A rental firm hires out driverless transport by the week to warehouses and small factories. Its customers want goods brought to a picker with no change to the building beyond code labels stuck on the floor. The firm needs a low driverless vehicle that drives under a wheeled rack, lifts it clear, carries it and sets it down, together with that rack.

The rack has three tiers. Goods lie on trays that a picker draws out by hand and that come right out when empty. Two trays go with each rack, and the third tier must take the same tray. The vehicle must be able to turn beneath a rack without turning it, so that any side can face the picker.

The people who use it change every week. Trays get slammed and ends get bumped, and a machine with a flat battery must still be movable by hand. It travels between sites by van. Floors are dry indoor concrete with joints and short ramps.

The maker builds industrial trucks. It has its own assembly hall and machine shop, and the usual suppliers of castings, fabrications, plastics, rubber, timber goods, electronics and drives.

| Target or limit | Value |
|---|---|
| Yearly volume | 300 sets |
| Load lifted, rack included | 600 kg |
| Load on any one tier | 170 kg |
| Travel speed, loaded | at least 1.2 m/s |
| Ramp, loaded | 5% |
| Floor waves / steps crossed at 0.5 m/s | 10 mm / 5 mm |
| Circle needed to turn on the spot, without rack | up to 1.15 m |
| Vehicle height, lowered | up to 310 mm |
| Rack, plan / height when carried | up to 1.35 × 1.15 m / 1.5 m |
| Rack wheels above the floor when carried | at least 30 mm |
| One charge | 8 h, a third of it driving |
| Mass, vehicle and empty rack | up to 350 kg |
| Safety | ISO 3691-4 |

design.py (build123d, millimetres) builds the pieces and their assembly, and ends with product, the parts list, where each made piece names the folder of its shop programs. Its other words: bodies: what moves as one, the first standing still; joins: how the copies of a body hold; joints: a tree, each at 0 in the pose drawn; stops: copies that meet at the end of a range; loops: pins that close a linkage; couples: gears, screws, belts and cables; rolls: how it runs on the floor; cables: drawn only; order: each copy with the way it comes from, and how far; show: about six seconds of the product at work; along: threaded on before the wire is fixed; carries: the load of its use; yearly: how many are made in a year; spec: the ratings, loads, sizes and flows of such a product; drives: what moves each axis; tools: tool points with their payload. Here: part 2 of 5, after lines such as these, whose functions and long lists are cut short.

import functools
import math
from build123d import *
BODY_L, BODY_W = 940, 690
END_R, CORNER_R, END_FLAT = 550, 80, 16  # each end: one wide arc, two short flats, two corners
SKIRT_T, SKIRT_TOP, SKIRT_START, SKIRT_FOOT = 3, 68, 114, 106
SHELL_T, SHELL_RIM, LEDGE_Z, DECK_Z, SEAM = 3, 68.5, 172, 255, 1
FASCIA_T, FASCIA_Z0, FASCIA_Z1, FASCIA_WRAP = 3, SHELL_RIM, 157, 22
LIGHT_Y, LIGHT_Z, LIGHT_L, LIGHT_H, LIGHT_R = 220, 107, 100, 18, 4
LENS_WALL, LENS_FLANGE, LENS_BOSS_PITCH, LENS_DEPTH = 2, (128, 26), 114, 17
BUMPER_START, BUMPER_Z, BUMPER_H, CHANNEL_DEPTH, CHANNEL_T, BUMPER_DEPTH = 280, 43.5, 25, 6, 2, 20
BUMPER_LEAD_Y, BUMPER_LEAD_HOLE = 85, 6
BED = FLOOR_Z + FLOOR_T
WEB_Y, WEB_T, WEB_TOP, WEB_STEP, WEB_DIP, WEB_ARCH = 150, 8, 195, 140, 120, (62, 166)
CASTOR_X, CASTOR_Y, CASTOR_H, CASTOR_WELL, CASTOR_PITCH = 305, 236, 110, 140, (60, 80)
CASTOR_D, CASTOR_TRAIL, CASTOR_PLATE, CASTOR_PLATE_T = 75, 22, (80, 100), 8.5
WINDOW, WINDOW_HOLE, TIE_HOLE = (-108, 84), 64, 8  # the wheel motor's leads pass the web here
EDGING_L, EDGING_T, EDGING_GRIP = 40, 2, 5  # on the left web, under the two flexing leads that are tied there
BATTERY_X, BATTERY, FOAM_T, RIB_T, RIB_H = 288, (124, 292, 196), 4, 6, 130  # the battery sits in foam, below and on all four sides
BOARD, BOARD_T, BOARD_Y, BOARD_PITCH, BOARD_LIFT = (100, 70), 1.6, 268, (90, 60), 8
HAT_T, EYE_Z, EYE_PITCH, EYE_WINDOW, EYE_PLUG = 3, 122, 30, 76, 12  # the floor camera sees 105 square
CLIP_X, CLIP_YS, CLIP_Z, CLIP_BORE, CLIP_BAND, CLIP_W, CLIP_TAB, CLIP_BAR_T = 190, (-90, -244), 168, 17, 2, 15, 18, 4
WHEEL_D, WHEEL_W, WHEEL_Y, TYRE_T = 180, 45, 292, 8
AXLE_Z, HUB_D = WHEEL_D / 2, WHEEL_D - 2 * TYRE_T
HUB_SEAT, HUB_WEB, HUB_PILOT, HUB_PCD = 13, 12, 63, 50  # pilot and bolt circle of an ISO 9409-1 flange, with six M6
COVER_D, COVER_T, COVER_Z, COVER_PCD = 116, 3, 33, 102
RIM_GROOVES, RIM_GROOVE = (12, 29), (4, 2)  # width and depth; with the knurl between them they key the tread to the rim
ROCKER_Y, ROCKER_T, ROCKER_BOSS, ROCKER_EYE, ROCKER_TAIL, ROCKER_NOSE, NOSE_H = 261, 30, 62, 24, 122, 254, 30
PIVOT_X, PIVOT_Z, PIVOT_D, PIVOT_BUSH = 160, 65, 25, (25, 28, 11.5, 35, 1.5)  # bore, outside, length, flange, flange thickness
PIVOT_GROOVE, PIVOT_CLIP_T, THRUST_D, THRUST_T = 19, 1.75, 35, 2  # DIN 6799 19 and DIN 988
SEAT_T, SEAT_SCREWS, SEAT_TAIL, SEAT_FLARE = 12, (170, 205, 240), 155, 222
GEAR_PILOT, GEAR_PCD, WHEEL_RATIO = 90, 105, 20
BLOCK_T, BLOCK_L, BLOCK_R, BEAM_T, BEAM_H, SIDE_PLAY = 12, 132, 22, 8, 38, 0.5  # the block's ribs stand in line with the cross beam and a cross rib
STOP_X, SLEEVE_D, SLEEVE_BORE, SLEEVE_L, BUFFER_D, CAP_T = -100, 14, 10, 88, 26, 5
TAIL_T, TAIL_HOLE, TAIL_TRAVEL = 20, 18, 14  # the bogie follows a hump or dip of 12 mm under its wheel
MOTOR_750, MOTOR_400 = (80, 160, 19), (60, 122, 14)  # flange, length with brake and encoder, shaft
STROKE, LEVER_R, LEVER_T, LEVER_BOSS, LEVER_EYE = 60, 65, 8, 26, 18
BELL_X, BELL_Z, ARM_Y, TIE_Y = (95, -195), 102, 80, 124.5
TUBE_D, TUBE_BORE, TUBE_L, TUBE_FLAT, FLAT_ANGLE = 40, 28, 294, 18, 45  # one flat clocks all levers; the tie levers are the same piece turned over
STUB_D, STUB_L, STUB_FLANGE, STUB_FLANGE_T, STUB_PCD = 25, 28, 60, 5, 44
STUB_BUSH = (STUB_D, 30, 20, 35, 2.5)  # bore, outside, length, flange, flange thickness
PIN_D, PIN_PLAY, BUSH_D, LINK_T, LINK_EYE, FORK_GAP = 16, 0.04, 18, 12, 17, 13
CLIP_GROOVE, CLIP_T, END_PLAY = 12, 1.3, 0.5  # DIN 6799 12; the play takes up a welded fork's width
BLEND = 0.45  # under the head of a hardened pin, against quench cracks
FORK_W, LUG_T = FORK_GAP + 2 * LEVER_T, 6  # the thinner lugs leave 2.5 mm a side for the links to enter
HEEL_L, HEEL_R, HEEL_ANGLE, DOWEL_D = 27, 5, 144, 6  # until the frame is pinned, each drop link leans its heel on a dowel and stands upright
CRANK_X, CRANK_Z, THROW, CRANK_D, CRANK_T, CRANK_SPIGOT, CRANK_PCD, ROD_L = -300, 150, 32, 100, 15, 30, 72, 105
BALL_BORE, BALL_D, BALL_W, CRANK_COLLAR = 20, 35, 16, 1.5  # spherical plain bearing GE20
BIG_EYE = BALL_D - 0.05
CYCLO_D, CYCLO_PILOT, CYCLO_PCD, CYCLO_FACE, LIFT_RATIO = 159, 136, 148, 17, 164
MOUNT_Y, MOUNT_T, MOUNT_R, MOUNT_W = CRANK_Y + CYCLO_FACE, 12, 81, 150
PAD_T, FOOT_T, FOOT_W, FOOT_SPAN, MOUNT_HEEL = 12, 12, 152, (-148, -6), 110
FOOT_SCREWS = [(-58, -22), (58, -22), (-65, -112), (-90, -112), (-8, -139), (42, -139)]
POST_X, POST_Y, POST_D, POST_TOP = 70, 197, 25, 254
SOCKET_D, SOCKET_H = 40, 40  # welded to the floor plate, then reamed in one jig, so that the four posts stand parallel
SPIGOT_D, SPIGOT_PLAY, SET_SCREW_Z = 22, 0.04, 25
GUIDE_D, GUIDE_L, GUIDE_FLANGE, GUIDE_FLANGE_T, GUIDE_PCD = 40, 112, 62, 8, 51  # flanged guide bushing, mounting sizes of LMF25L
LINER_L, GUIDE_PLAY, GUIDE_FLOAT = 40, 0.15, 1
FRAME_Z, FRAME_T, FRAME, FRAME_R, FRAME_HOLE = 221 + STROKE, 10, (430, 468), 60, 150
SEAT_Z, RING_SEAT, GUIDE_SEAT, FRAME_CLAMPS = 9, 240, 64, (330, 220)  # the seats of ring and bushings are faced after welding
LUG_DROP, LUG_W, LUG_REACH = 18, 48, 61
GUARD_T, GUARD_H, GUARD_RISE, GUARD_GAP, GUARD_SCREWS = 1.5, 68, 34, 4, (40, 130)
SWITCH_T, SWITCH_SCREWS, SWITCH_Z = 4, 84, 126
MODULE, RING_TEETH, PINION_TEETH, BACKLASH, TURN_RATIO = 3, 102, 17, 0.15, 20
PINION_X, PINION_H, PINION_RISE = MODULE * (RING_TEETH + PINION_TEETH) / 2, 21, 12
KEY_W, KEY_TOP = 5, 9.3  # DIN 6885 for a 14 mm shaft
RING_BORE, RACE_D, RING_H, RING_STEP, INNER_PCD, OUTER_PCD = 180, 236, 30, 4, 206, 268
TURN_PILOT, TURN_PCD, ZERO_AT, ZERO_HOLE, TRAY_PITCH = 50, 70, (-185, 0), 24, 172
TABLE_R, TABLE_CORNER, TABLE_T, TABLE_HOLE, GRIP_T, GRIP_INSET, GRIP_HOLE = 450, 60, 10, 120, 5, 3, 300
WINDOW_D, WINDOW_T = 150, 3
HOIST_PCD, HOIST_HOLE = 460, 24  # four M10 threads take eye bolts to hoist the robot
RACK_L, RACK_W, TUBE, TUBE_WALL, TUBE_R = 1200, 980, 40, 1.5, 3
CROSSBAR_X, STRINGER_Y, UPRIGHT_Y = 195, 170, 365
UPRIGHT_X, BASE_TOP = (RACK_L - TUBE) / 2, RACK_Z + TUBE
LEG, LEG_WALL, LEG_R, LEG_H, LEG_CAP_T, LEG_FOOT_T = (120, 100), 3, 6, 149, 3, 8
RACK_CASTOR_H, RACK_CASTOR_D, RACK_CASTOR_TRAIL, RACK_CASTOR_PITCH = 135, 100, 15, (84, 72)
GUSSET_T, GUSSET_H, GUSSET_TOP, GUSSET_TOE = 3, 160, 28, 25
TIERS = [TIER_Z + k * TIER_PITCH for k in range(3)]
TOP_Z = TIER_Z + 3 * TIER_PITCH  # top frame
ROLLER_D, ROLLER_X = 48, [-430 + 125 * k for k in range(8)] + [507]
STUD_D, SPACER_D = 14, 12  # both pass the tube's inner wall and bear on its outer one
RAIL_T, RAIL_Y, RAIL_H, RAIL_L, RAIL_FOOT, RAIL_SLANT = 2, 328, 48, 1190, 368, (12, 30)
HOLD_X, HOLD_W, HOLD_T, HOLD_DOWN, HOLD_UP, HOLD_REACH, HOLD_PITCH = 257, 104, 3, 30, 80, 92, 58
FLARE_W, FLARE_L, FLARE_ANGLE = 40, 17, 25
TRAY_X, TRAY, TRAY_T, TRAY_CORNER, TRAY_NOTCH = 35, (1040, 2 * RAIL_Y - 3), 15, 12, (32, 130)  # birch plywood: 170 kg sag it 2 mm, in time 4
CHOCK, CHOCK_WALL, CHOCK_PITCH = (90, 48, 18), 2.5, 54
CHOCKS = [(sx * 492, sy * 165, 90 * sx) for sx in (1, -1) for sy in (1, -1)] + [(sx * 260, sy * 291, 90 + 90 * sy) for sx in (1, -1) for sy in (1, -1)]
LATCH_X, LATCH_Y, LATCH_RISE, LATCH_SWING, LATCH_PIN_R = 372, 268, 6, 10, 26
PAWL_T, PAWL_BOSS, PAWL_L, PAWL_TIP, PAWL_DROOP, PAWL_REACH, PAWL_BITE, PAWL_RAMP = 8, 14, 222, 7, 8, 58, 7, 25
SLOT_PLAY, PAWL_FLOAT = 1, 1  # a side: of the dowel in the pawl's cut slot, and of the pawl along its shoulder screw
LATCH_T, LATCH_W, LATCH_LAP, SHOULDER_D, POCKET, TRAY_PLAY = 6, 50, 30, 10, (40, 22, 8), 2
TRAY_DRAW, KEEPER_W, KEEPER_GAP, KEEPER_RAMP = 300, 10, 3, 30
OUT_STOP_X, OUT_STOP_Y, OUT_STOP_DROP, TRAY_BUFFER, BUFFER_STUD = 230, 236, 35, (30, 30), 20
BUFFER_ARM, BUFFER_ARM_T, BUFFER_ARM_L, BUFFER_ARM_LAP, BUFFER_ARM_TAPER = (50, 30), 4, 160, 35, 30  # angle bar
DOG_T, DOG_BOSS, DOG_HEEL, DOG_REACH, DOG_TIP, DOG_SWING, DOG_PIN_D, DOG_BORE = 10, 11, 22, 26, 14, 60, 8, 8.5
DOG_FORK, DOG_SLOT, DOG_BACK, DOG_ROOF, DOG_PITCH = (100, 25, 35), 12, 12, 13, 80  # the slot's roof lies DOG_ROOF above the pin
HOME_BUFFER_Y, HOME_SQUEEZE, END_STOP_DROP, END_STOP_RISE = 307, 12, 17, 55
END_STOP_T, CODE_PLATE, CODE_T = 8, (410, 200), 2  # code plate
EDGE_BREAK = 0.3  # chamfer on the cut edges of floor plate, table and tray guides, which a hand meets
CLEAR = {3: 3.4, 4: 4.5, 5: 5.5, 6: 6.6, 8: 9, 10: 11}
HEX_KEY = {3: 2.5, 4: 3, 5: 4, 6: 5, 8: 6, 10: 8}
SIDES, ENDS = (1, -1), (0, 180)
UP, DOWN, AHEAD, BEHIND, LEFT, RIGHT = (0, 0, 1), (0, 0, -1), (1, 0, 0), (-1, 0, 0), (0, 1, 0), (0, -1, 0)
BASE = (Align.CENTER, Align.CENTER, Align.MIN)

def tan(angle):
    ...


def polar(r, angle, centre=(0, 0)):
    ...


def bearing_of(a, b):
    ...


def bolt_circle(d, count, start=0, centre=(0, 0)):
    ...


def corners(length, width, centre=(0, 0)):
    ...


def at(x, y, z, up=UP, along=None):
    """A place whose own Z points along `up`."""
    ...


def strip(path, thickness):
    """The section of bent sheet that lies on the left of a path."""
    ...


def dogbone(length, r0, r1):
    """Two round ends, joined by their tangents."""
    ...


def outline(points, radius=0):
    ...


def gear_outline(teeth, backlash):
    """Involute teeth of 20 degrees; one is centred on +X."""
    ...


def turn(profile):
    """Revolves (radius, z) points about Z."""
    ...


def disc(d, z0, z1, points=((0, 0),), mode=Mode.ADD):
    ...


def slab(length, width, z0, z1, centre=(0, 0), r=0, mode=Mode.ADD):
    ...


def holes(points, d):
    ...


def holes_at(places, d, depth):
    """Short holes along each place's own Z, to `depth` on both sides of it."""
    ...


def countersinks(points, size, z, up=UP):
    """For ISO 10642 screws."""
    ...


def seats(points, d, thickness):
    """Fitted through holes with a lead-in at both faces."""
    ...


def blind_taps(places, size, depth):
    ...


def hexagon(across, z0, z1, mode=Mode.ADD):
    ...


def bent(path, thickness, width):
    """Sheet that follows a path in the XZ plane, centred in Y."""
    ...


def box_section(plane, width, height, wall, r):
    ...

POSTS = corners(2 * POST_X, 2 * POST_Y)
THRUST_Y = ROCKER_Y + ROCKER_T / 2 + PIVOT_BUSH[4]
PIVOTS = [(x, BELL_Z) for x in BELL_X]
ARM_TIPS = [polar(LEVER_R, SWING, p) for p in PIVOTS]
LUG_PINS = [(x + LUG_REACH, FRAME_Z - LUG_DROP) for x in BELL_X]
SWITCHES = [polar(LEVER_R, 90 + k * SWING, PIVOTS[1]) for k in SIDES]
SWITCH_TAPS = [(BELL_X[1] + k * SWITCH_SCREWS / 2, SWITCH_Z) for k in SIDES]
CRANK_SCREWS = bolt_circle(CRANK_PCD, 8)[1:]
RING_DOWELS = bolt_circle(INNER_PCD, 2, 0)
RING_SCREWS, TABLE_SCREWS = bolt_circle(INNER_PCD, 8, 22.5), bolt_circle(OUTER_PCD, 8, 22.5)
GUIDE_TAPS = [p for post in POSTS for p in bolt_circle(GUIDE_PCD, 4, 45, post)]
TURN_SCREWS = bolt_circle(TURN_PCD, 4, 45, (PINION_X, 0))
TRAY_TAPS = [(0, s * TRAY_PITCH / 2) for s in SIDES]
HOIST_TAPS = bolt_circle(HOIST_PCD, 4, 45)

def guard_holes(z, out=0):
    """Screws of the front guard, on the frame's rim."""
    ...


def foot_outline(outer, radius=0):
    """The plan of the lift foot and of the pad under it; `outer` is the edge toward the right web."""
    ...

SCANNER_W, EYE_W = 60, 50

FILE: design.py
LENS_BOSSES = [(s * LENS_BOSS_PITCH / 2, 0) for s in SIDES]


def lens_layer(length, height, r, outer, inner):
    """A drafted block between two faces that follow the end's arc; both are depths under the fascia's outside."""
    with BuildPart() as part:
        with BuildSketch(Plane.XY.offset(-12)):
            RectangleRounded(length, height, r)
        extrude(amount=14, taper=1)
        with Locations(at(0, 0, -END_R, LEFT)):
            Cylinder(END_R - outer, 60, mode=Mode.INTERSECT)
            Cylinder(END_R - inner, 60, mode=Mode.SUBTRACT)
    return part.part


def lens_hollow():
    return lens_layer(LIGHT_L - 0.3 - 2 * LENS_WALL, LIGHT_H - 0.3 - 2 * LENS_WALL, LIGHT_R - LENS_WALL, LENS_WALL - 1, FASCIA_T + LENS_WALL + 1)


def make_lens():
    back = FASCIA_T + LENS_WALL
    flange = lens_layer(*LENS_FLANGE, 4, FASCIA_T, back)
    nose = lens_layer(LIGHT_L - 0.3, LIGHT_H - 0.3, LIGHT_R, -1, FASCIA_T + 1)
    hollow = lens_hollow()
    with BuildPart() as part:
        add([flange, nose])
        add(hollow, mode=Mode.SUBTRACT)
        with Locations(*[(x, y, -LENS_DEPTH) for x, y in LENS_BOSSES]):
            Cone(3, 3.2, LENS_DEPTH - back - 2, align=BASE)
            Cone(1.2, 1.1, 8.6, align=BASE, mode=Mode.SUBTRACT)
    return part.part


# ================================================================ wheel drive
HUB_OUTSIDE = [(HUB_D / 2 - 1, WHEEL_W), (HUB_D / 2, WHEEL_W - 1), (HUB_D / 2, 1), (HUB_D / 2 - 1, 0)]
HUB_DISH = [(HUB_D / 2 - 4, WHEEL_W), (COVER_D / 2 + 0.5, COVER_Z + COVER_T), (COVER_D / 2 + 0.5, COVER_Z), (43, COVER_Z), (43, HUB_SEAT + HUB_WEB),
            (15, HUB_SEAT + HUB_WEB)]
HUB_BACK = [(HUB_D / 2 - 6, 0), (HUB_D / 2 - 9, HUB_SEAT - 4), (HUB_PILOT / 2 + 0.5, HUB_SEAT - 4), (HUB_PILOT / 2, HUB_SEAT - 3.5),
            (HUB_PILOT / 2, HUB_SEAT), (15, HUB_SEAT)]
HUB_SCREWS, COVER_SCREWS = bolt_circle(HUB_PCD, 6), bolt_circle(COVER_PCD, 3, 90)
RIM_SECTIONS = [[(HUB_D / 2, z), (HUB_D / 2 - RIM_GROOVE[1], z), (HUB_D / 2 - RIM_GROOVE[1], z + RIM_GROOVE[0]), (HUB_D / 2, z + RIM_GROOVE[0])] for z in RIM_GROOVES]
RIM = [point for groove in RIM_SECTIONS for point in groove]


def make_wheel_hub():
    with BuildPart() as part:
        turn(HUB_OUTSIDE[:2] + RIM[::-1] + HUB_OUTSIDE[2:] + HUB_BACK + HUB_DISH[::-1])
        holes(HUB_SCREWS, CLEAR[6])
        blind_taps([at(x, y, COVER_Z) for x, y in COVER_SCREWS], 3, 9)
    return part.part


def make_hub_cover():
    with BuildPart() as part:
        disc(COVER_D, 0, COVER_T)
        countersinks(COVER_SCREWS, 3, COVER_T)
    return part.part


def make_tyre():
    r, R = HUB_D / 2, WHEEL_D / 2
    with BuildPart() as part:
        turn([(r, 1), (R - 0.4, 1), (R, WHEEL_W / 2), (R - 0.4, WHEEL_W - 1), (r, WHEEL_W - 1), *RIM[::-1]])
        fillet([e for e in part.edges().filter_by(GeomType.CIRCLE) if r + 1 < e.radius < R - 0.1], 2)
    return part.part


GEAR_SCREWS = bolt_circle(GEAR_PCD, 8, 22.5)
ROCKER_PIVOT, ROCKER_TOP = (PIVOT_X, PIVOT_Z - AXLE_Z), CASTOR_H - AXLE_Z
SEAT_TAPS = [at(x, ROCKER_TOP, ROCKER_T / 2, LEFT) for x in SEAT_SCREWS]


@functools.cache
def rocker_outline():
    toe = (ROCKER_NOSE, ROCKER_TOP - NOSE_H)
    chin = polar(ROCKER_EYE, bearing_of(ROCKER_PIVOT, toe) - math.degrees(math.acos(ROCKER_EYE / math.dist(ROCKER_PIVOT, toe))), ROCKER_PIVOT)
    with BuildSketch() as side:
        add(dogbone(math.hypot(*ROCKER_PIVOT), ROCKER_BOSS, ROCKER_EYE), rotation=bearing_of((0, 0), ROCKER_PIVOT))
        add(outline([(0, 0), ROCKER_PIVOT, chin, toe, (ROCKER_NOSE, ROCKER_TOP), (0, ROCKER_TOP)]))
        add(outline([(0, 0), (-ROCKER_TAIL, 0), (-ROCKER_TAIL, -TAIL_T), (-82, -TAIL_T), (-40, -44), (0, -44)]))
        fillet([v for v in side.vertices() if -ROCKER_TAIL + 1 < v.X < -30 or v.X < PIVOT_X and abs(v.Y - ROCKER_TOP) < 1e-6], 9)
    return side.sketch


def make_rocker():
    with BuildPart() as part:
        extrude(rocker_outline(), ROCKER_T)
        seats([(0, 0)], GEAR_PILOT, ROCKER_T)
        seats([ROCKER_PIVOT], PIVOT_BUSH[1], ROCKER_T)
        holes(GEAR_SCREWS, CLEAR[5])
        holes_at([at(STOP_X, -TAIL_T / 2, ROCKER_T / 2, LEFT)], TAIL_HOLE, TAIL_T)
        blind_taps(SEAT_TAPS, 8, 20)
    return part.part


SEAT_HOLES = [(x - CASTOR_X, ROCKER_Y - CASTOR_Y) for x in SEAT_SCREWS]


def make_castor_seat():
    """Reaches from the rocker's nose over the front castor; the right one is the left one turned over."""
    x, y = CASTOR_PLATE[0] / 2, CASTOR_PLATE[1] / 2
    inner, outer = (ROCKER_Y - CASTOR_Y + k * ROCKER_T / 2 for k in (-1, 1))
    tail, flare = SEAT_TAIL - CASTOR_X, SEAT_FLARE - CASTOR_X
    with BuildPart() as part:
        extrude(outline([(tail, inner), (flare, inner), (-x, -y), (x, -y), (x, y), (-x, y), (flare, outer), (tail, outer)], 6), SEAT_T)
        holes(SEAT_HOLES, CLEAR[8])
        holes(corners(*CASTOR_PITCH), 8)
    return part.part


BLOCK_TAP = at(0, PIVOT_Z - BED + BLOCK_R, BLOCK_T / 2, LEFT)


def make_pivot_block():
    """With the web it holds the bogie's pin, which a set screw keeps from turning; the two are reamed in line before the skirts go on."""
    height = PIVOT_Z - BED
    with BuildPart() as part:
        with BuildSketch() as side:
            Rectangle(BLOCK_L, BEAM_H, align=(Align.CENTER, Align.MIN))
            with Locations((0, height)):
                Circle(BLOCK_R)
        extrude(side.sketch, BLOCK_T)
        seats([(0, height)], PIVOT_D, BLOCK_T)
        holes_at([BLOCK_TAP], 6, 12)
    return part.part


def pin_profile(d, grip, groove_d, clip_t):
    """From the tip to the head, which bears on z = 0; the groove takes a DIN 6799 clip."""
    r, head, groove = (d - PIN_PLAY) / 2, d / 2 + 3, grip + END_PLAY
    tip = groove + clip_t + 3.2
    return [(r - 1, -tip), (r, 1 - tip), (r, -groove - clip_t - 0.2), (groove_d / 2, -groove - clip_t - 0.2), (groove_d / 2, -groove), (r, -groove),
            (r, -BLEND), (r + BLEND, 0), (head, 0), (head, 2.5), (head - 0.5, 3)]


def solid_of(profile):
    with BuildPart() as part:
        turn([(0, profile[0][1]), *profile, (0, profile[-1][1])])
    return part.part


PIVOT_GRIP = THRUST_Y + THRUST_T - WEB_Y
PIVOT_PROFILE = pin_profile(PIVOT_D, PIVOT_GRIP, PIVOT_GROOVE, PIVOT_CLIP_T)


def make_pivot_pin():
    return solid_of(PIVOT_PROFILE)


def sleeve(bore, outside, length):
    with BuildPart() as part:
        disc(outside, 0, length)
        holes([(0, 0)], bore)
    return part.part


def make_stop_sleeve():
    return sleeve(SLEEVE_BORE, SLEEVE_D, SLEEVE_L)


def make_stop_cap():
    return sleeve(CLEAR[8], BUFFER_D + 4, CAP_T)


# ================================================================ lift
SEAT_R, SEAT_L = STUB_BUSH[1] / 2, STUB_BUSH[2]
TUBE_SEAT = [(SEAT_R + 0.5, 0), (SEAT_R, 0.5), (SEAT_R, SEAT_L), (TUBE_BORE / 2, SEAT_L)]
STUB_R = (STUB_D - PIN_PLAY) / 2
STUB_PROFILE = [(STUB_R - 1, -STUB_L), (STUB_R, 1 - STUB_L), (STUB_R, -BLEND), (STUB_R + BLEND, 0), (STUB_FLANGE / 2, 0),
                (STUB_FLANGE / 2, STUB_FLANGE_T - 0.5), (STUB_FLANGE / 2 - 0.5, STUB_FLANGE_T)]


def make_torsion_tube():
    with BuildPart() as part:
        turn([(TUBE_D / 2, TUBE_L), (TUBE_D / 2, 0)] + TUBE_SEAT + [(r, TUBE_L - z) for r, z in reversed(TUBE_SEAT)])
        slab(TUBE_D, TUBE_D, 0, TUBE_L, (TUBE_FLAT + TUBE_D / 2, 0), mode=Mode.SUBTRACT)
    return part.part


LEVER_DOWEL = (LEVER_R - HEEL_L, 0)


def make_lever():
    with BuildPart() as part:
        extrude(dogbone(LEVER_R, LEVER_BOSS, LEVER_EYE), LEVER_T)
        with BuildSketch() as bore:
            Circle(TUBE_D / 2 + 0.1)
            with Locations(polar(TUBE_FLAT + 0.1 + TUBE_D / 2, FLAT_ANGLE)):
                Rectangle(TUBE_D, TUBE_D, rotation=FLAT_ANGLE, mode=Mode.SUBTRACT)
        extrude(bore.sketch, LEVER_T, mode=Mode.SUBTRACT)
        seats([(LEVER_R, 0)], PIN_D, LEVER_T)
        holes([LEVER_DOWEL], DOWEL_D)
    return part.part


def make_stub_shaft():
    """The short side shaft, in one with its cover plate."""
    with BuildPart() as part:
        turn([(0, -STUB_L), *STUB_PROFILE, (0, STUB_FLANGE_T)])
        countersinks(bolt_circle(STUB_PCD, 4), 5, STUB_FLANGE_T)
    return part.part


def link(length, waist, heel=False):
    with BuildPart() as part:
        with BuildSketch() as side:
            Rectangle(length, waist, align=(Align.MIN, Align.CENTER))
            with Locations((0, 0), (length, 0)):
                Circle(LINK_EYE)
            fillet([v for v in side.vertices() if abs(abs(v.Y) - waist / 2) < 1e-6], 20)
            if heel:
                add(dogbone(HEEL_L, LINK_EYE, HEEL_R), rotation=HEEL_ANGLE)
        extrude(amount=LINK_T)
        seats([(0, 0), (length, 0)], BUSH_D, LINK_T)
    return part.part


DROP_CENTRES, TIE_CENTRES = math.dist(ARM_TIPS[0], LUG_PINS[0]), BELL_X[0] - BELL_X[1]


def make_drop_link():
    return link(DROP_CENTRES, 24, heel=True)


def make_tie_rod():
    return link(TIE_CENTRES, 22)


def make_connecting_rod():
    with BuildPart() as part:
        extrude(dogbone(ROD_L, BALL_D / 2 + 9, LINK_EYE), LINK_T)
        seats([(0, 0)], BIG_EYE, LINK_T)
        seats([(ROD_L, 0)], BUSH_D, LINK_T)
    return part.part


LINK_PIN_PROFILE = pin_profile(PIN_D, FORK_W, CLIP_GROOVE, CLIP_T)


def make_link_pin():
    return solid_of(LINK_PIN_PROFILE)


CRANK_PROFILE = [(CRANK_SPIGOT / 2 - 0.52, -3), (CRANK_SPIGOT / 2 - 0.02, -2.5), (CRANK_SPIGOT / 2 - 0.02, 0), (CRANK_D / 2, 0), (CRANK_D / 2, CRANK_T - 1),
                 (CRANK_D / 2 - 1, CRANK_T)]
CRANK_PIN_TIP = CRANK_COLLAR + BALL_W - 0.4
CRANK_PIN_PROFILE = [(12, 0), (12, CRANK_COLLAR), (BALL_BORE / 2, CRANK_COLLAR), (BALL_BORE / 2, CRANK_PIN_TIP - 0.5), (BALL_BORE / 2 - 0.5, CRANK_PIN_TIP)]


def make_crank():
    """Disc and pin are one piece; the rod's 7.4 kN bend the pin with 75 MPa."""
    pin = solid_of(CRANK_PIN_PROFILE)
    with BuildPart() as part:
        turn([(0, -3), *CRANK_PROFILE, (0, CRANK_T)])
        countersinks(CRANK_SCREWS, 10, CRANK_T)
        with Locations((THROW, 0, CRANK_T)):
            add(pin)
        blind_taps([at(THROW, 0, CRANK_T + CRANK_PIN_TIP)], 8, 16)
    return part.part


MOUNT_SCREWS = bolt_circle(CYCLO_PCD, 8, 22.5)
MOUNT_DROP = CRANK_Z - BED - PAD_T - FOOT_T


def make_lift_mount():
    with BuildPart() as part:
        with BuildSketch():
            Circle(MOUNT_R)
            Rectangle(MOUNT_W, 2 * MOUNT_R, mode=Mode.INTERSECT)
            add(outline([(-MOUNT_HEEL, -MOUNT_DROP), (MOUNT_W / 2, -MOUNT_DROP), (MOUNT_W / 2, 0), (-MOUNT_W / 2, 0)]))
        extrude(amount=MOUNT_T)
        seats([(0, 0)], CYCLO_PILOT, MOUNT_T)
        holes(MOUNT_SCREWS, 6)
    return part.part


def make_lift_foot():
    with BuildPart() as part:
        extrude(foot_outline(FOOT_SPAN[0], 8), FOOT_T)
        holes(FOOT_SCREWS, CLEAR[10])
    return part.part


POST_L = POST_TOP - BED
SPIGOT_R = (SPIGOT_D - SPIGOT_PLAY) / 2
POST_PROFILE = [(SPIGOT_R - 1, 0), (SPIGOT_R, 2), (SPIGOT_R, SOCKET_H), (POST_D / 2, SOCKET_H), (POST_D / 2, POST_L - 2), (POST_D / 2 - 1, POST_L)]
SOCKET_TAP = at(SOCKET_D / 2, 0, SET_SCREW_Z, AHEAD)


def make_guide_post():
    return solid_of(POST_PROFILE)


def make_post_socket():
    with BuildPart() as part:
        disc(SOCKET_D, 0, SOCKET_H)
        with Locations((0, 0, SOCKET_H)):
            CounterSinkHole(SPIGOT_D / 2, SPIGOT_D / 2 + 0.5, counter_sink_angle=90)
        holes_at([SOCKET_TAP], 6, 12)
    return part.part


FRAME_RIM_TAPS = [Rot(Z=end) * place for end in ENDS for place in guard_holes(FRAME_T / 2)]


GUIDE_BORES = [(post, GUIDE_D + GUIDE_FLOAT * (post[0] * post[1] < 0)) for post in POSTS]


def make_lift_frame():
    with BuildPart() as part:
        with BuildSketch():
            RectangleRounded(*FRAME, FRAME_R)
            Circle(FRAME_HOLE / 2, mode=Mode.SUBTRACT)
            with GridLocations(165, 340, 3, 2):
                RectangleRounded(60, 70, 20, mode=Mode.SUBTRACT)
        extrude(amount=FRAME_T)
        disc(RING_SEAT, SEAT_Z, FRAME_T, mode=Mode.SUBTRACT)
        disc(GUIDE_SEAT, SEAT_Z, FRAME_T, POSTS, Mode.SUBTRACT)
        for post, d in GUIDE_BORES:
            with Locations((*post, SEAT_Z)):
                CounterSinkHole(d / 2, d / 2 + 0.5, counter_sink_angle=90)
        holes([(PINION_X, 0)], TURN_PILOT + 0.4)
        countersinks(TURN_SCREWS, 6, FRAME_T)
        for points, d in ((RING_SCREWS, 8), (RING_DOWELS, DOWEL_D), (GUIDE_TAPS, 5), (TRAY_TAPS, 4), ([ZERO_AT], 12), (corners(*FRAME_CLAMPS), CLEAR[8])):
            holes(points, d)
        blind_taps(FRAME_RIM_TAPS, 4, 9)
    return part.part


def make_frame_lug():
    with BuildPart() as part:
        with BuildSketch():
            Circle(LEVER_EYE)
            add(outline([(-LEVER_EYE, 0), (LEVER_EYE, 0), (LUG_W / 2, LUG_DROP), (-LUG_W / 2, LUG_DROP)]))
        extrude(amount=LUG_T)
        seats([(0, 0)], PIN_D, LUG_T)
    return part.part


GUARD_RUN, GUARD_BEND = FRAME[0] / 2 - FRAME_R - SEAM / 2, (90, FRAME_R + GUARD_T)
GUARD_PATH = (SEAM / 2, -FRAME[1] / 2 - GUARD_T), 0, [GUARD_RUN, GUARD_BEND, FRAME[1] - 2 * FRAME_R, GUARD_BEND, GUARD_RUN]


def make_guard():
    """Shuts the linkage and the pinion off from the gap under the raised table."""
    with BuildPart() as part:
        extrude(Pos(Z=GUARD_RISE - GUARD_H) * strip(GUARD_PATH, GUARD_T), GUARD_H)
        holes_at(guard_holes(FRAME_T / 2), CLEAR[4], 4)
    return part.part


def make_switch_plate():
    x, top = BELL_X[1], SWITCHES[0][1] + 15
    with BuildPart() as part:
        with BuildSketch():
            add(outline([(x - 50, SWITCH_Z - 8), (x + 50, SWITCH_Z - 8), (x + 50, top), (x - 50, top)], 4))
            with Locations(PIVOTS[1]):
                Circle(STUB_FLANGE / 2 + 2, mode=Mode.SUBTRACT)
        extrude(amount=SWITCH_T)
        holes(SWITCH_TAPS, CLEAR[4])
        holes(SWITCHES, 12)
    return part.part


def make_camera_tray():
    with BuildPart() as part:
        slab(EYE_W, TRAY_PITCH + 18, 0, HAT_T, r=5)
        holes(TRAY_TAPS + [(0, s * EYE_PITCH / 2) for s in SIDES], CLEAR[4])
        holes([(0, 0)], EYE_PLUG + 2)
    return part.part


# ================================================================ turntable
def make_pinion():
    with BuildPart() as part:
        extrude(gear_outline(PINION_TEETH, BACKLASH), PINION_H)
        seats([(0, 0)], MOTOR_400[2], PINION_H)
        slab(KEY_TOP, KEY_W, 0, PINION_H, (KEY_TOP / 2, 0), mode=Mode.SUBTRACT)
    return part.part


def table_outline(inset=0):
    with BuildSketch() as plan:
        Circle(TABLE_R - inset)
        Rectangle(4 * TABLE_R, BODY_W - 2 * inset, mode=Mode.INTERSECT)
        fillet([v for v in plan.vertices() if abs(v.Y) > 1], TABLE_CORNER - inset)
    return plan.sketch


def make_table():
    with BuildPart() as part:
        extrude(table_outline(), TABLE_T)
        holes([(0, 0)], TABLE_HOLE)
        chamfer(part.edges().filter_by(Plane.XY), EDGE_BREAK)
        holes([ZERO_AT], ZERO_HOLE)  # the zero switch sees this hole
        countersinks(TABLE_SCREWS, 8, TABLE_T)
        holes(HOIST_TAPS, 10)
    return part.part


def make_grip_pad():
    with BuildPart() as part:
        with BuildSketch():
            add(table_outline(GRIP_INSET))
            Circle(GRIP_HOLE / 2, mode=Mode.SUBTRACT)
        extrude(amount=GRIP_T)
        holes(HOIST_TAPS, HOIST_HOLE)
    return part.part


def make_camera_window():
    with BuildPart() as part:
        disc(WINDOW_D, 0, WINDOW_T)
    return part.part


# ================================================================ boards
LIGHT_BOARD, BOARD_CORNER, BOARD_SCREW_HOLE = (124, 24), 2, 3.2
BOARD_HOLES = corners(*BOARD_PITCH)
LIGHT_SOCKETS = {"in": (-28, 7.5), "out": (28, 7.5)}
POWER_STUDS = {"plus": (0, 27), "minus": (0, -27)}
POWER_SOCKETS = {outlet: (-32 + 16 * k, -10) for k, outlet in enumerate(("chopper", "lift", "turntable", "left wheel", "right wheel"))}
POWER_FUSES = {outlet: (x, y + 19.3) for outlet, (x, y) in POWER_SOCKETS.items()}
CONTROL_SOCKETS = {
    **{name: (-30 + 15 * k, 27) for k, name in enumerate(("supply", "safety", "speaker", "rear lights", "front lights"))},
    **{name: (-30 + 15 * k, -27) for k, name in enumerate(("can in", "can out", "lift up", "lift down", "table zero"))},
}


def board(size, screw_holes):
    with BuildPart() as part:
        slab(*size, 0, BOARD_T, r=BOARD_CORNER)
        holes(screw_holes, BOARD_SCREW_HOLE)
    return part.part


def make_light_board():
    return board(LIGHT_BOARD, LENS_BOSSES)


def make_control_board():
    return board(BOARD, BOARD_HOLES)


def make_power_board():
    with BuildPart() as part:
        add(board(BOARD, BOARD_HOLES))
        holes(list(POWER_FUSES.values()), 2.4)  # for the fuse holders' pegs
    return part.part


# ================================================================ rack
BEAM_L, END_BAR_L = RACK_L - 2 * TUBE, 2 * UPRIGHT_Y - TUBE
CROSSBAR_L, STRINGER_L, UPRIGHT_L = RACK_W - 2 * TUBE, UPRIGHT_X - CROSSBAR_X - TUBE, TOP_Z + TUBE / 2 - BASE_TOP
HOLD_BOLTS = [HOLD_X + k * HOLD_PITCH / 2 for k in SIDES]
# where, and how wide in the outer (+Y) and the inner wall
BEAM_HOLES = [(x, CLEAR[8], STUD_D + 0.5) for x in ROLLER_X] + [(x, CLEAR[6], SPACER_D + 0.5) for x in HOLD_BOLTS]
FRONT_HOLES = [(z - BASE_TOP - UPRIGHT_L / 2, CLEAR[8], STUD_D + 0.5) for z in TIERS]

def tube(length, mitred=False, cross_holes=()):
    """Square tube along X, centred; a mitred one is longest on its -Y side."""
    with BuildPart() as part:
        extrude(box_section(Plane.YZ, TUBE, TUBE, TUBE_WALL, TUBE_R), length / 2, both=True)
        if mitred:
            long, short = length / 2 + TUBE / 2, length / 2 - 1.5 * TUBE
            extrude(outline([(-long, -TUBE), (long, -TUBE), (short, TUBE), (-short, TUBE)]), TUBE, both=True, mode=Mode.INTERSECT)
        for x, *sizes in cross_holes:
            for s, d in zip(SIDES, sizes):
                holes_at([at(x, s * TUBE / 2, 0, LEFT)], d, 2 * TUBE_WALL)
    return part.part


def make_base_side():
    return tube(RACK_L, mitred=True)


def make_base_end():
    return tube(RACK_W, mitred=True)


def make_crossbar():
    return tube(CROSSBAR_L)


def make_stringer():
    return tube(STRINGER_L)


def make_front_upright():
    return tube(UPRIGHT_L, cross_holes=FRONT_HOLES)


def make_rear_upright():
    return tube(UPRIGHT_L)


def make_roller_beam():
    return tube(BEAM_L, cross_holes=BEAM_HOLES)


def make_top_beam():
    return tube(BEAM_L)


def make_end_bar():
    return tube(END_BAR_L)


def make_leg():
    with BuildPart() as part:
        extrude(box_section(Plane.XY, *LEG, LEG_WALL, LEG_R), LEG_H)
    return part.part


def make_leg_cap():
    with BuildPart() as part:
        slab(*LEG, 0, LEG_CAP_T, r=LEG_R)
    return part.part


def make_leg_foot():
    with BuildPart() as part:
        slab(*LEG, 0, LEG_FOOT_T, r=LEG_R)
        holes(corners(*RACK_CASTOR_PITCH), 8)
        holes([(0, 0)], 12)  # vents the leg
    return part.part


def make_gusset():
    reach = RACK_W / 2 - UPRIGHT_Y - TUBE / 2 - TUBE_R
    with BuildPart() as part:
        extrude(outline([(0, 0), (reach, 0), (reach, GUSSET_TOE), (GUSSET_TOP, GUSSET_H), (0, GUSSET_H)]), GUSSET_T)
    return part.part


def make_code_plate():
    with BuildPart() as part:
        slab(*CODE_PLATE, 0, CODE_T, r=5)
    return part.part


RAIL_PATH = (RAIL_Y, RAIL_H), -90, [RAIL_H - 2 * RAIL_T, (90, 2 * RAIL_T), RAIL_FOOT - RAIL_Y - 2 * RAIL_T]
RAIL_NOTCH = UPRIGHT_Y - TUBE / 2 - 1
RAIL_CORNERS = [[(s * RAIL_L / 2, RAIL_H), (s * (RAIL_L / 2 - RAIL_SLANT[0]), RAIL_H), (s * RAIL_L / 2, RAIL_H - RAIL_SLANT[1])] for s in SIDES]  # cropped


def make_tray_guide():
    with BuildPart() as part:
        bent(RAIL_PATH, RAIL_T, RAIL_L)
        chamfer(part.edges().filter_by(Axis.Y).group_by(Axis.Z)[-1], EDGE_BREAK)
        for s in SIDES:  # clears the uprights
            slab(2 * TUBE, 2 * TUBE, -1, 2 * RAIL_T, (RAIL_NOTCH + TUBE, s * (BEAM_L / 2 - 1 + TUBE)), mode=Mode.SUBTRACT)
        for corner in RAIL_CORNERS:
            extrude(Plane.YZ.offset(RAIL_Y) * outline(corner), RAIL_T, mode=Mode.SUBTRACT)
    return part.part


def make_tray_keeper():
    """Square bar, welded along its top to the guide, so that no bead meets the tray's edge, which runs in under its ramps."""
    x, ramp = HOLD_W / 2, KEEPER_W / tan(KEEPER_RAMP)
    with BuildPart() as part:
        extrude(outline([(ramp - x, 0), (x - ramp, 0), (x, KEEPER_W), (-x, KEEPER_W)]), KEEPER_W)
    return part.part


HOME_SEAT = at(UPRIGHT_Y - TUBE / 2 - HOME_BUFFER_Y, (ROLLER_D + TRAY_T) / 2, END_STOP_T)


def make_tray_stop():
    """Welded on both faces to the roller beam and to the guide, so that their thin walls take the tray's push along their length."""
    reach, guide = HOME_SEAT.position.X + TRAY_BUFFER[0] / 2, UPRIGHT_Y - TUBE / 2 - RAIL_Y
    with BuildPart() as part:
        extrude(outline([(0, -END_STOP_DROP), (reach, -END_STOP_DROP), (reach, END_STOP_RISE), (guide, END_STOP_RISE), (guide, TUBE / 2), (0, TUBE / 2)]), END_STOP_T)
        holes_at([HOME_SEAT], CLEAR[8], END_STOP_T + 1)
    return part.part


HOLD_BEND = 2 * HOLD_T
HOLD_PATH = (0, -HOLD_DOWN), 90, [HOLD_DOWN + HOLD_UP - HOLD_BEND, (90, HOLD_BEND), HOLD_REACH - HOLD_BEND]
FLARE_RUN = 4
FLARE_PATH = (HOLD_W / 2, HOLD_UP - HOLD_T), 0, [FLARE_RUN, (FLARE_ANGLE, HOLD_BEND), FLARE_L]


def make_hold_down():
    """Stands over the tray's edge and its keeper; its flares lead the tray's blocks under it."""
    with BuildPart() as part:
        bent(HOLD_PATH, HOLD_T, HOLD_W)
        flare = extrude(Plane.YZ.offset(-HOLD_REACH) * strip(FLARE_PATH, HOLD_T), FLARE_W, dir=AHEAD)
        mirror(flare, Plane.XZ)
        holes_at([at(0, k * HOLD_PITCH / 2, 0, AHEAD) for k in SIDES], CLEAR[6], 2 * HOLD_T)
    return part.part


CHOCK_SCREWS = [polar(k * CHOCK_PITCH / 2, angle, (x, y)) for x, y, angle in CHOCKS for k in SIDES]
TRAY_SINK, TRAY_UNDERSIDE = (10, 7), ROLLER_D / 2 - LATCH_RISE  # above the pawl's pivot
CATCH_X = -math.sqrt(PAWL_REACH**2 - TRAY_UNDERSIDE**2)
HOME_POCKET = LATCH_X + CATCH_X - TRAY_PLAY + POCKET[0] / 2 - TRAY_X
# pocket and dog stand on both sides, so a tray goes in either way round
POCKETS = [(s * HOME_POCKET, -s * LATCH_Y) for s in SIDES]
DOG_X, DOG_DROP = OUT_STOP_X - TRAY_BUFFER[1] - DOG_REACH - TRAY_DRAW - TRAY_X, DOG_BACK + DOG_ROOF  # its pin, from the middle of the tray's underside
DOG_TAPS = [(k * DOG_PITCH / 2, 0) for k in SIDES]
DOG_SCREWS = [(s * (DOG_X + x), -s * OUT_STOP_Y) for s in SIDES for x, _ in DOG_TAPS]


@functools.cache
def tray_outline():
    with BuildSketch() as plan:
        Rectangle(*TRAY)
        chamfer(plan.vertices(), TRAY_CORNER)
        with Locations((TRAY[0] / 2, 0), (-TRAY[0] / 2, 0)):
            RectangleRounded(2 * TRAY_NOTCH[0], TRAY_NOTCH[1], 15, mode=Mode.SUBTRACT)
    return plan.sketch


def make_tray():
    with BuildPart() as part:
        extrude(tray_outline(), TRAY_T)
        holes(CHOCK_SCREWS, CLEAR[4])
        disc(TRAY_SINK[0], 0, TRAY_SINK[1], CHOCK_SCREWS, Mode.SUBTRACT)
        for centre in POCKETS:
            slab(*POCKET[:2], 0, POCKET[2], centre, 4, Mode.SUBTRACT)
        countersinks(DOG_SCREWS, 6, TRAY_T)
    return part.part


DOG_PIN_HOLE = at(0, DOG_FORK[1] / 2, 0, LEFT)


def make_dog_fork():
    """The origin lies on the dog's pin."""
    length, width, height = DOG_FORK
    with BuildPart() as part:
        slab(length, width, DOG_DROP - height, DOG_DROP)
        slab(length, DOG_SLOT, DOG_DROP - height, DOG_ROOF, mode=Mode.SUBTRACT)
        holes(DOG_TAPS, 6)
        holes_at([DOG_PIN_HOLE], DOG_PIN_D, width)
    return part.part


def make_stop_dog():
    """Its weight and the buffer's push both hold its heel against the fork. It folds forward as the tray goes in, or under a finger to take the tray out."""
    tip = DOG_DROP - ROLLER_D / 2 - OUT_STOP_DROP - TRAY_BUFFER[0] / 2
    cos, sin = polar(1, DOG_SWING)
    shoulder = (DOG_REACH, (DOG_ROOF - DOG_REACH * sin) / cos)  # meets the fork when the dog is folded
    heel = [(7 - DOG_HEEL, DOG_ROOF), (-DOG_HEEL, DOG_ROOF), (-DOG_HEEL, DOG_ROOF - 5)]
    with BuildPart() as part:
        with BuildSketch():
            with BuildLine():
                boss = CenterArc((0, 0), DOG_BOSS, 35, 55)
                Polyline(boss @ 1, *heel, (-DOG_BOSS, -6), (DOG_REACH - DOG_TIP, tip), (DOG_REACH, tip), shoulder, boss @ 0)
            make_face()
        extrude(amount=DOG_T)
        holes([(0, 0)], DOG_BORE)
    return part.part


BUFFER_ARM_Y = UPRIGHT_Y - TUBE / 2 + BUFFER_ARM_LAP
BUFFER_SEAT = at(0, OUT_STOP_DROP - TUBE / 2, BUFFER_ARM_Y - OUT_STOP_Y, BEHIND)


def make_buffer_arm():
    """Angle bar along Z. Its wide leg is welded under the roller beam; the narrow one hangs, tapers off under the beam and carries the buffer."""
    (wide, narrow), t = BUFFER_ARM, BUFFER_ARM_T
    with BuildPart() as part:
        extrude(outline([(0, 0), (wide, 0), (wide, t), (t, t), (t, narrow), (0, narrow)]), BUFFER_ARM_L)
        extrude(Plane.YZ * outline([(0, 0), (narrow, 0), (narrow, narrow / tan(BUFFER_ARM_TAPER))]), wide, mode=Mode.SUBTRACT)
        holes_at([BUFFER_SEAT], CLEAR[8], t + 1)
    return part.part


LATCH_PIN_ANGLE = LATCH_SWING / 2 - PAWL_DROOP
LATCH_PIN, PAWL_BORE = polar(LATCH_PIN_R, LATCH_PIN_ANGLE), SHOULDER_D + 0.2


def make_tray_pawl():
    """The handle's weight holds the nose up. An entering tray rides over the ramp; a finger lifts the handle to free it, whatever its load."""
    top = TRAY_UNDERSIDE + PAWL_BITE
    crest = (-math.sqrt(PAWL_REACH**2 - top**2), top)
    brow = (crest[0] + 5, top)
    slot = LATCH_SWING / 2 - math.degrees(SLOT_PLAY / LATCH_PIN_R)  # only its ends touch the dowel
    with BuildPart() as part:
        with BuildSketch():
            with BuildLine():
                CenterArc((0, 0), PAWL_REACH, 180, bearing_of((0, 0), crest) - 180)
                Polyline(crest, brow, (brow[0] + (top - 10) / tan(PAWL_RAMP), 10), (0, 10), (0, -10), (-PAWL_REACH, 0))
            make_face()
            add(dogbone(PAWL_L, PAWL_BOSS, PAWL_TIP), rotation=-PAWL_DROOP)
            SlotArc(Edge.make_three_point_arc(*[polar(LATCH_PIN_R, k * slot - PAWL_DROOP) for k in (1, 0, -1)]), DOWEL_D + 2 * SLOT_PLAY, mode=Mode.SUBTRACT)
        extrude(amount=PAWL_T)
        holes([(0, 0)], PAWL_BORE)
    return part.part


LATCH_BEND, LATCH_DROP = 2 * LATCH_T, TUBE / 2 + LATCH_T + LATCH_RISE
LATCH_REACH = UPRIGHT_Y - TUBE / 2 + LATCH_LAP - LATCH_Y - PAWL_T / 2
LATCH_PATH = (-LATCH_REACH, -LATCH_DROP), 0, [LATCH_REACH - LATCH_BEND, (90, LATCH_BEND), LATCH_DROP - LATCH_BEND + 12]
LATCH_HOLES = [at(0, LATCH_PIN_R / 2 - x, z, AHEAD) for x, z in ((0, 0), LATCH_PIN)]


def make_latch_bracket():
    with BuildPart() as part:
        bent(LATCH_PATH, LATCH_T, LATCH_W)
        holes_at(LATCH_HOLES[:1], 8, LATCH_T + 1)
        holes_at(LATCH_HOLES[1:], DOWEL_D, LATCH_T + 1)
    return part.part


def chock_form(wall):
    length, width, height = CHOCK
    with BuildPart() as part:
        with BuildSketch():
            RectangleRounded(length - 2 * wall, width - 2 * wall, 9 - wall)
        extrude(amount=height - wall, taper=4)
        fillet(part.edges().group_by(Axis.Z)[-1], 6 - wall)
    return part.part


def make_tray_block():
    outside, inside = chock_form(0), chock_form(CHOCK_WALL)
    with BuildPart() as part:
        add(outside)
        add(inside, mode=Mode.SUBTRACT)
        with Locations(*[(k * CHOCK_PITCH / 2, 0) for k in SIDES]):
            Cone(4.2, 4.5, CHOCK[2] - CHOCK_WALL, align=BASE)
        fillet([e for e in part.edges().filter_by(GeomType.CIRCLE) if abs(e.radius - 4.5) < 1e-6], 0.8)
        with Locations(*[(k * CHOCK_PITCH / 2, 0) for k in SIDES]):
            Cone(1.7, 1.55, CHOCK[2] - CHOCK_WALL, align=BASE, mode=Mode.SUBTRACT)
    return part.part


# ================================================================ bought: fasteners and bearings
def shank(size, length):
    lead = min(0.12 * size, 0.8)
    return [(0, -length), (size / 2 - lead, -length), (size / 2, lead - length)]


@functools.cache
def screw(standard, size, length):
    with BuildPart() as part:
        if standard == "ISO4762":
            head, top = {3: 5.5, 4: 7, 5: 8.5, 6: 10, 8: 13, 10: 16}[size] / 2, size
            turn(shank(size, length) + [(size / 2, 0), (head, 0), (head, 0.9 * top), (head - 0.1 * size, top), (0, top)])
        elif standard == "ISO7380":
            head, top = 0.95 * size, 0.55 * size
            turn(shank(size, length) + [(size / 2, 0), (head, 0), (head, 0.15 * top), (0.85 * head, 0.5 * top), (0.45 * head, top), (0, top)])
        elif standard == "ISO4026":
            top = 0
            turn(shank(size, length) + [(size / 2, 0), (0, 0)])
        elif standard == "ISO10642":
            top = 0
            turn(shank(size, length) + [(size / 2, -0.62 * size), (1.12 * size, 0), (0, 0)])
        else:
            head, top = 0.95 * size, 0.83 * size
            turn([(0, -length), (0.1 * size, -length), (size / 2, 0.8 * size - length), (size / 2, 0), (head, 0), (head, 0.5 * top), (0.65 * head, top), (0, top)])
        hexagon(HEX_KEY[size] if standard == "ISO4762" else (0.5 if standard == "ISO4026" else 0.62) * size, top - 0.45 * size, top, Mode.SUBTRACT)
    return part.part


def make_lock_nut(size):
    across, height, collar = {6: (10, 5.2, 7), 8: (13, 6.8, 9.2)}[size]
    with BuildPart() as part:
        hexagon(across, 0, height)
        with Locations((0, 0, height)):
            Cone(0.47 * across, 0.4 * across, collar - height, align=BASE)
        holes([(0, 0)], size)
    return part.part


def make_e_clip(groove, thickness, outside):
    jaw, mouth = 0.435 * groove, 0.35 * outside
    with BuildPart() as part:
        disc(outside, 0, thickness)
        holes([(0, 0)], groove)
        extrude(outline([(0, -jaw), (groove / 3, -jaw), (outside / 2, -mouth), (outside / 2, mouth), (groove / 3, jaw), (0, jaw)]), thickness, mode=Mode.SUBTRACT)
    return part.part


def make_flanged_bush(bore, outside, length, flange, t):
    with BuildPart() as part:
        turn([(bore / 2, t - length), (outside / 2 - 0.5, t - length), (outside / 2, t - length + 0.5), (outside / 2, 0), (flange / 2, 0), (flange / 2, t - 0.8),
              (flange / 2 - 0.8, t), (bore / 2 + 0.5, t), (bore / 2, t - 0.5)])
    return part.part


def make_dowel(length, d=DOWEL_D):
    r, lead = d / 2, d / 10
    return solid_of([(r - lead, 0), (r, lead), (r, length - lead), (r - lead, length)])


SHOULDER_L, SHOULDER_THREAD = PAWL_T + 2 * PAWL_FLOAT + 0.25, 10


def make_shoulder_screw():
    """z = 0 is the shoulder's foot."""
    with BuildPart() as part:
        turn(shank(8, SHOULDER_THREAD) + [(4, 0), (SHOULDER_D / 2, 0), (SHOULDER_D / 2, SHOULDER_L), (8, SHOULDER_L), (8, SHOULDER_L + 7), (0, SHOULDER_L + 7)])
        hexagon(5, SHOULDER_L + 3, SHOULDER_L + 7, Mode.SUBTRACT)
    return part.part


def make_lead_clip():
    """Its tab lies on z = 0 and points along +Y; the leads run along X."""
    r = CLIP_BORE / 2 + CLIP_BAND
    with BuildPart() as part:
        slab(CLIP_W, CLIP_TAB + 6, 0, CLIP_BAND, (0, CLIP_TAB / 2 + 3))
        with Locations(at(0, 0, r, AHEAD)):
            Cylinder(r, CLIP_W)
            Cylinder(CLIP_BORE / 2, CLIP_W, mode=Mode.SUBTRACT)
        holes([(0, CLIP_TAB)], CLEAR[5])
    return part.part


def make_ball():
    with BuildPart() as part:
        Sphere(14.5)
        slab(40, 40, -BALL_W / 2, BALL_W / 2, mode=Mode.INTERSECT)
        holes([(0, 0)], BALL_BORE)
    return part.part


def make_ball_race():
    with BuildPart() as part:
        disc(BALL_D, -LINK_T / 2, LINK_T / 2)
        Sphere(14.55, mode=Mode.SUBTRACT)
    return part.part


def make_linear_bushing():
    """z = 0 is the underside of the flange; the liner sits in the lower end."""
    r, liner, foot = GUIDE_D / 2 - 0.01, (POST_D + GUIDE_PLAY) / 2, GUIDE_FLANGE_T - GUIDE_L
    with BuildPart() as part:
        turn([(liner + 1, foot), (r - 1, foot), (r, foot + 1), (r, 0), (GUIDE_FLANGE / 2, 0), (GUIDE_FLANGE / 2, GUIDE_FLANGE_T), (liner + 1, GUIDE_FLANGE_T),
              (liner + 1, foot + LINER_L), (liner, foot + LINER_L), (liner, foot + 1)])
        holes(bolt_circle(GUIDE_PCD, 4, 45), CLEAR[5])
    return part.part


def raceway(r):
    return [(r, 10), (r + 4, 14), (r + 4, 16), (r, 20)]


def make_inner_ring():
    """Bought without its dowel holes, which are drilled and reamed on the frame."""
    r = RACE_D / 2
    with BuildPart() as part:
        turn([(RING_BORE / 2, 0), (r, 0), *raceway(r), (r, RING_H - RING_STEP), (RING_BORE / 2, RING_H - RING_STEP)])
        holes(RING_SCREWS, CLEAR[8])
        disc(15, 16, RING_H, RING_SCREWS, Mode.SUBTRACT)
        holes(RING_DOWELS, DOWEL_D)
    return part.part


def make_outer_ring():
    r = RACE_D / 2 + 0.1
    with BuildPart() as part:
        extrude(Pos(Z=RING_STEP) * gear_outline(RING_TEETH, BACKLASH / 3), RING_H - RING_STEP)
        revolve(Plane.XZ * outline([(0, 0), (r, 0), *raceway(r), (r, RING_H), (0, RING_H)]), Axis.Z, mode=Mode.SUBTRACT)
        holes(TABLE_SCREWS, 8)
    return part.part


def make_key():
    with BuildPart() as part:
        slab(KEY_W, KEY_W, PINION_RISE + 2, PINION_RISE + 18, (6.5, 0))
    return part.part


STANDOFF_STUD = 4.5


def make_standoff():
    with BuildPart() as part:
        hexagon(5.5, 0, BOARD_LIFT)
        disc(3, -STANDOFF_STUD, 0)
        disc(3, 2, BOARD_LIFT, mode=Mode.SUBTRACT)
    return part.part


def make_web_grommet():
    r = WINDOW_HOLE / 2
    with BuildPart() as part:
        turn([(r - 4, 2.5), (r + 4, 2.5), (r + 4, 0), (r, 0), (r, -WEB_T), (r + 0.8, -WEB_T), (r - 1, -WEB_T - 2.5), (r - 4, -WEB_T - 2.5)])
    return part.part


def make_web_edging():
    with BuildPart() as part:
        slab(EDGING_L, WEB_T + 2 * EDGING_T, -EDGING_GRIP, EDGING_T)
        fillet(part.edges().filter_by(Axis.X).group_by(Axis.Z)[-1], EDGING_T)
        slab(EDGING_L, WEB_T, -EDGING_GRIP, 0, mode=Mode.SUBTRACT)
    return part.part


def make_lead_sleeve():
    r, reach = BUMPER_LEAD_HOLE / 2 + 0.1, SKIRT_T + CHANNEL_T
    with BuildPart() as part:
        turn([(2.1, 2), (5, 2), (5, 0), (r, 0), (r, -reach), (2.1, -reach)])
    return part.part


def make_battery_foam():
    with BuildPart() as part:
        slab(100, 20, 0, FOAM_T)
    return part.part


# ================================================================ bought: gearmotors
MOTOR_PLUGS = {"motor": (55, 20), "brake": (36, 12), "encoder": (18, 16)}  # from the motor's tail, and size
WHEEL_GEAR_L, LIFT_GEAR_L, TURN_GEAR_L = 46, 68, 60  # from the mounting face to the motor's flange
WHEEL_FACE = WHEEL_Y + HUB_SEAT - ROCKER_Y + ROCKER_T / 2
TURN_TIP = PINION_RISE + PINION_H - 0.5


def make_motor(motor, gear_length):
    """Flange, stator housing, brake and encoder cap, with its three plugs on +X."""
    side, length, shaft = motor
    top, tail = -gear_length, -gear_length - length
    with BuildPart() as part:
        slab(side, side, top - 10, top, r=5)
        slab(side, side, tail + 66, top - 10, r=side / 4)
        slab(side - 3, side - 3, tail + 30, tail + 66, r=side / 4)
        slab(side - 8, side - 8, tail, tail + 30, r=side / 4)
        disc(7, top - 15, top - 10, corners(0.8 * side, 0.8 * side))
        for back, size in MOTOR_PLUGS.values():
            slab(18, size, tail + back - size / 2, tail + back + size / 2, (side / 2 + 3, 0), 2)
        disc(side / 2 + 1, tail + 70, top - 14, mode=Mode.SUBTRACT)
        disc(0.7 * side + 1, tail + 40, tail + 47, mode=Mode.SUBTRACT)
        disc(shaft + 0.1, tail + 20, top, mode=Mode.SUBTRACT)
    return part.part


def make_rotor(motor, gear_length, tip):
    """Shaft, magnet drum and brake disc."""
    side, length, shaft = motor
    top, tail = -gear_length, -gear_length - length
    with BuildPart() as part:
        disc(shaft, tail + 20.2, tip)
        disc(side / 2, tail + 70.2, top - 14.2)
        disc(0.7 * side, tail + 40.5, tail + 46.5)
    return part.part


def make_wheel_reducer():
    with BuildPart() as part:
        turn([(0, -21), (45, -21), (45, -10), (59, -10), (59, 0), (GEAR_PILOT / 2 - 0.02, 0), (GEAR_PILOT / 2 - 0.02, 51), (GEAR_PILOT / 2 - 1, 52), (0, 52)])
        slab(80, 80, -WHEEL_GEAR_L, -21, r=5)
        holes(GEAR_SCREWS, 5)
        disc(HUB_PILOT + 0.1, 40, 52, mode=Mode.SUBTRACT)
        disc(74.1, 0, 40, mode=Mode.SUBTRACT)
        holes([(0, 0)], MOTOR_750[2] + 0.1)
    return part.part


def make_wheel_output():
    r = HUB_PILOT / 2 - 0.02
    with BuildPart() as part:
        turn([(0, 0.1), (37, 0.1), (37, 39.9), (r, 39.9), (r, WHEEL_FACE - 0.5), (r - 0.5, WHEEL_FACE), (0, WHEEL_FACE)])
        disc(MOTOR_750[2] + 1, 0, 20.5, mode=Mode.SUBTRACT)
        disc(6, WHEEL_FACE - 12, WHEEL_FACE, HUB_SCREWS, Mode.SUBTRACT)
    return part.part


def make_lift_reducer():
    r = CYCLO_PILOT / 2 - 0.02
    with BuildPart() as part:
        turn([(0, -48), (r, -48), (r, -20), (CYCLO_D / 2, -20), (CYCLO_D / 2, 0), (r, 0), (r, 13), (r - 1, 14), (0, 14)])
        slab(80, 80, -LIFT_GEAR_L, -48, r=5)
        holes(MOUNT_SCREWS, CLEAR[6])
        disc(112.1, 0, 14, mode=Mode.SUBTRACT)
        disc(120.1, -30, 0, mode=Mode.SUBTRACT)
        holes([(0, 0)], MOTOR_750[2] + 0.1)
    return part.part


def make_lift_output():
    with BuildPart() as part:
        turn([(0, -29.9), (60, -29.9), (60, -0.1), (56, -0.1), (56, CYCLO_FACE), (0, CYCLO_FACE)])
        disc(MOTOR_750[2] + 1, -30, -11.5, mode=Mode.SUBTRACT)
        disc(CRANK_SPIGOT, CYCLO_FACE - 4, CYCLO_FACE, mode=Mode.SUBTRACT)
        disc(10, CYCLO_FACE - 18, CYCLO_FACE, CRANK_SCREWS, Mode.SUBTRACT)
    return part.part
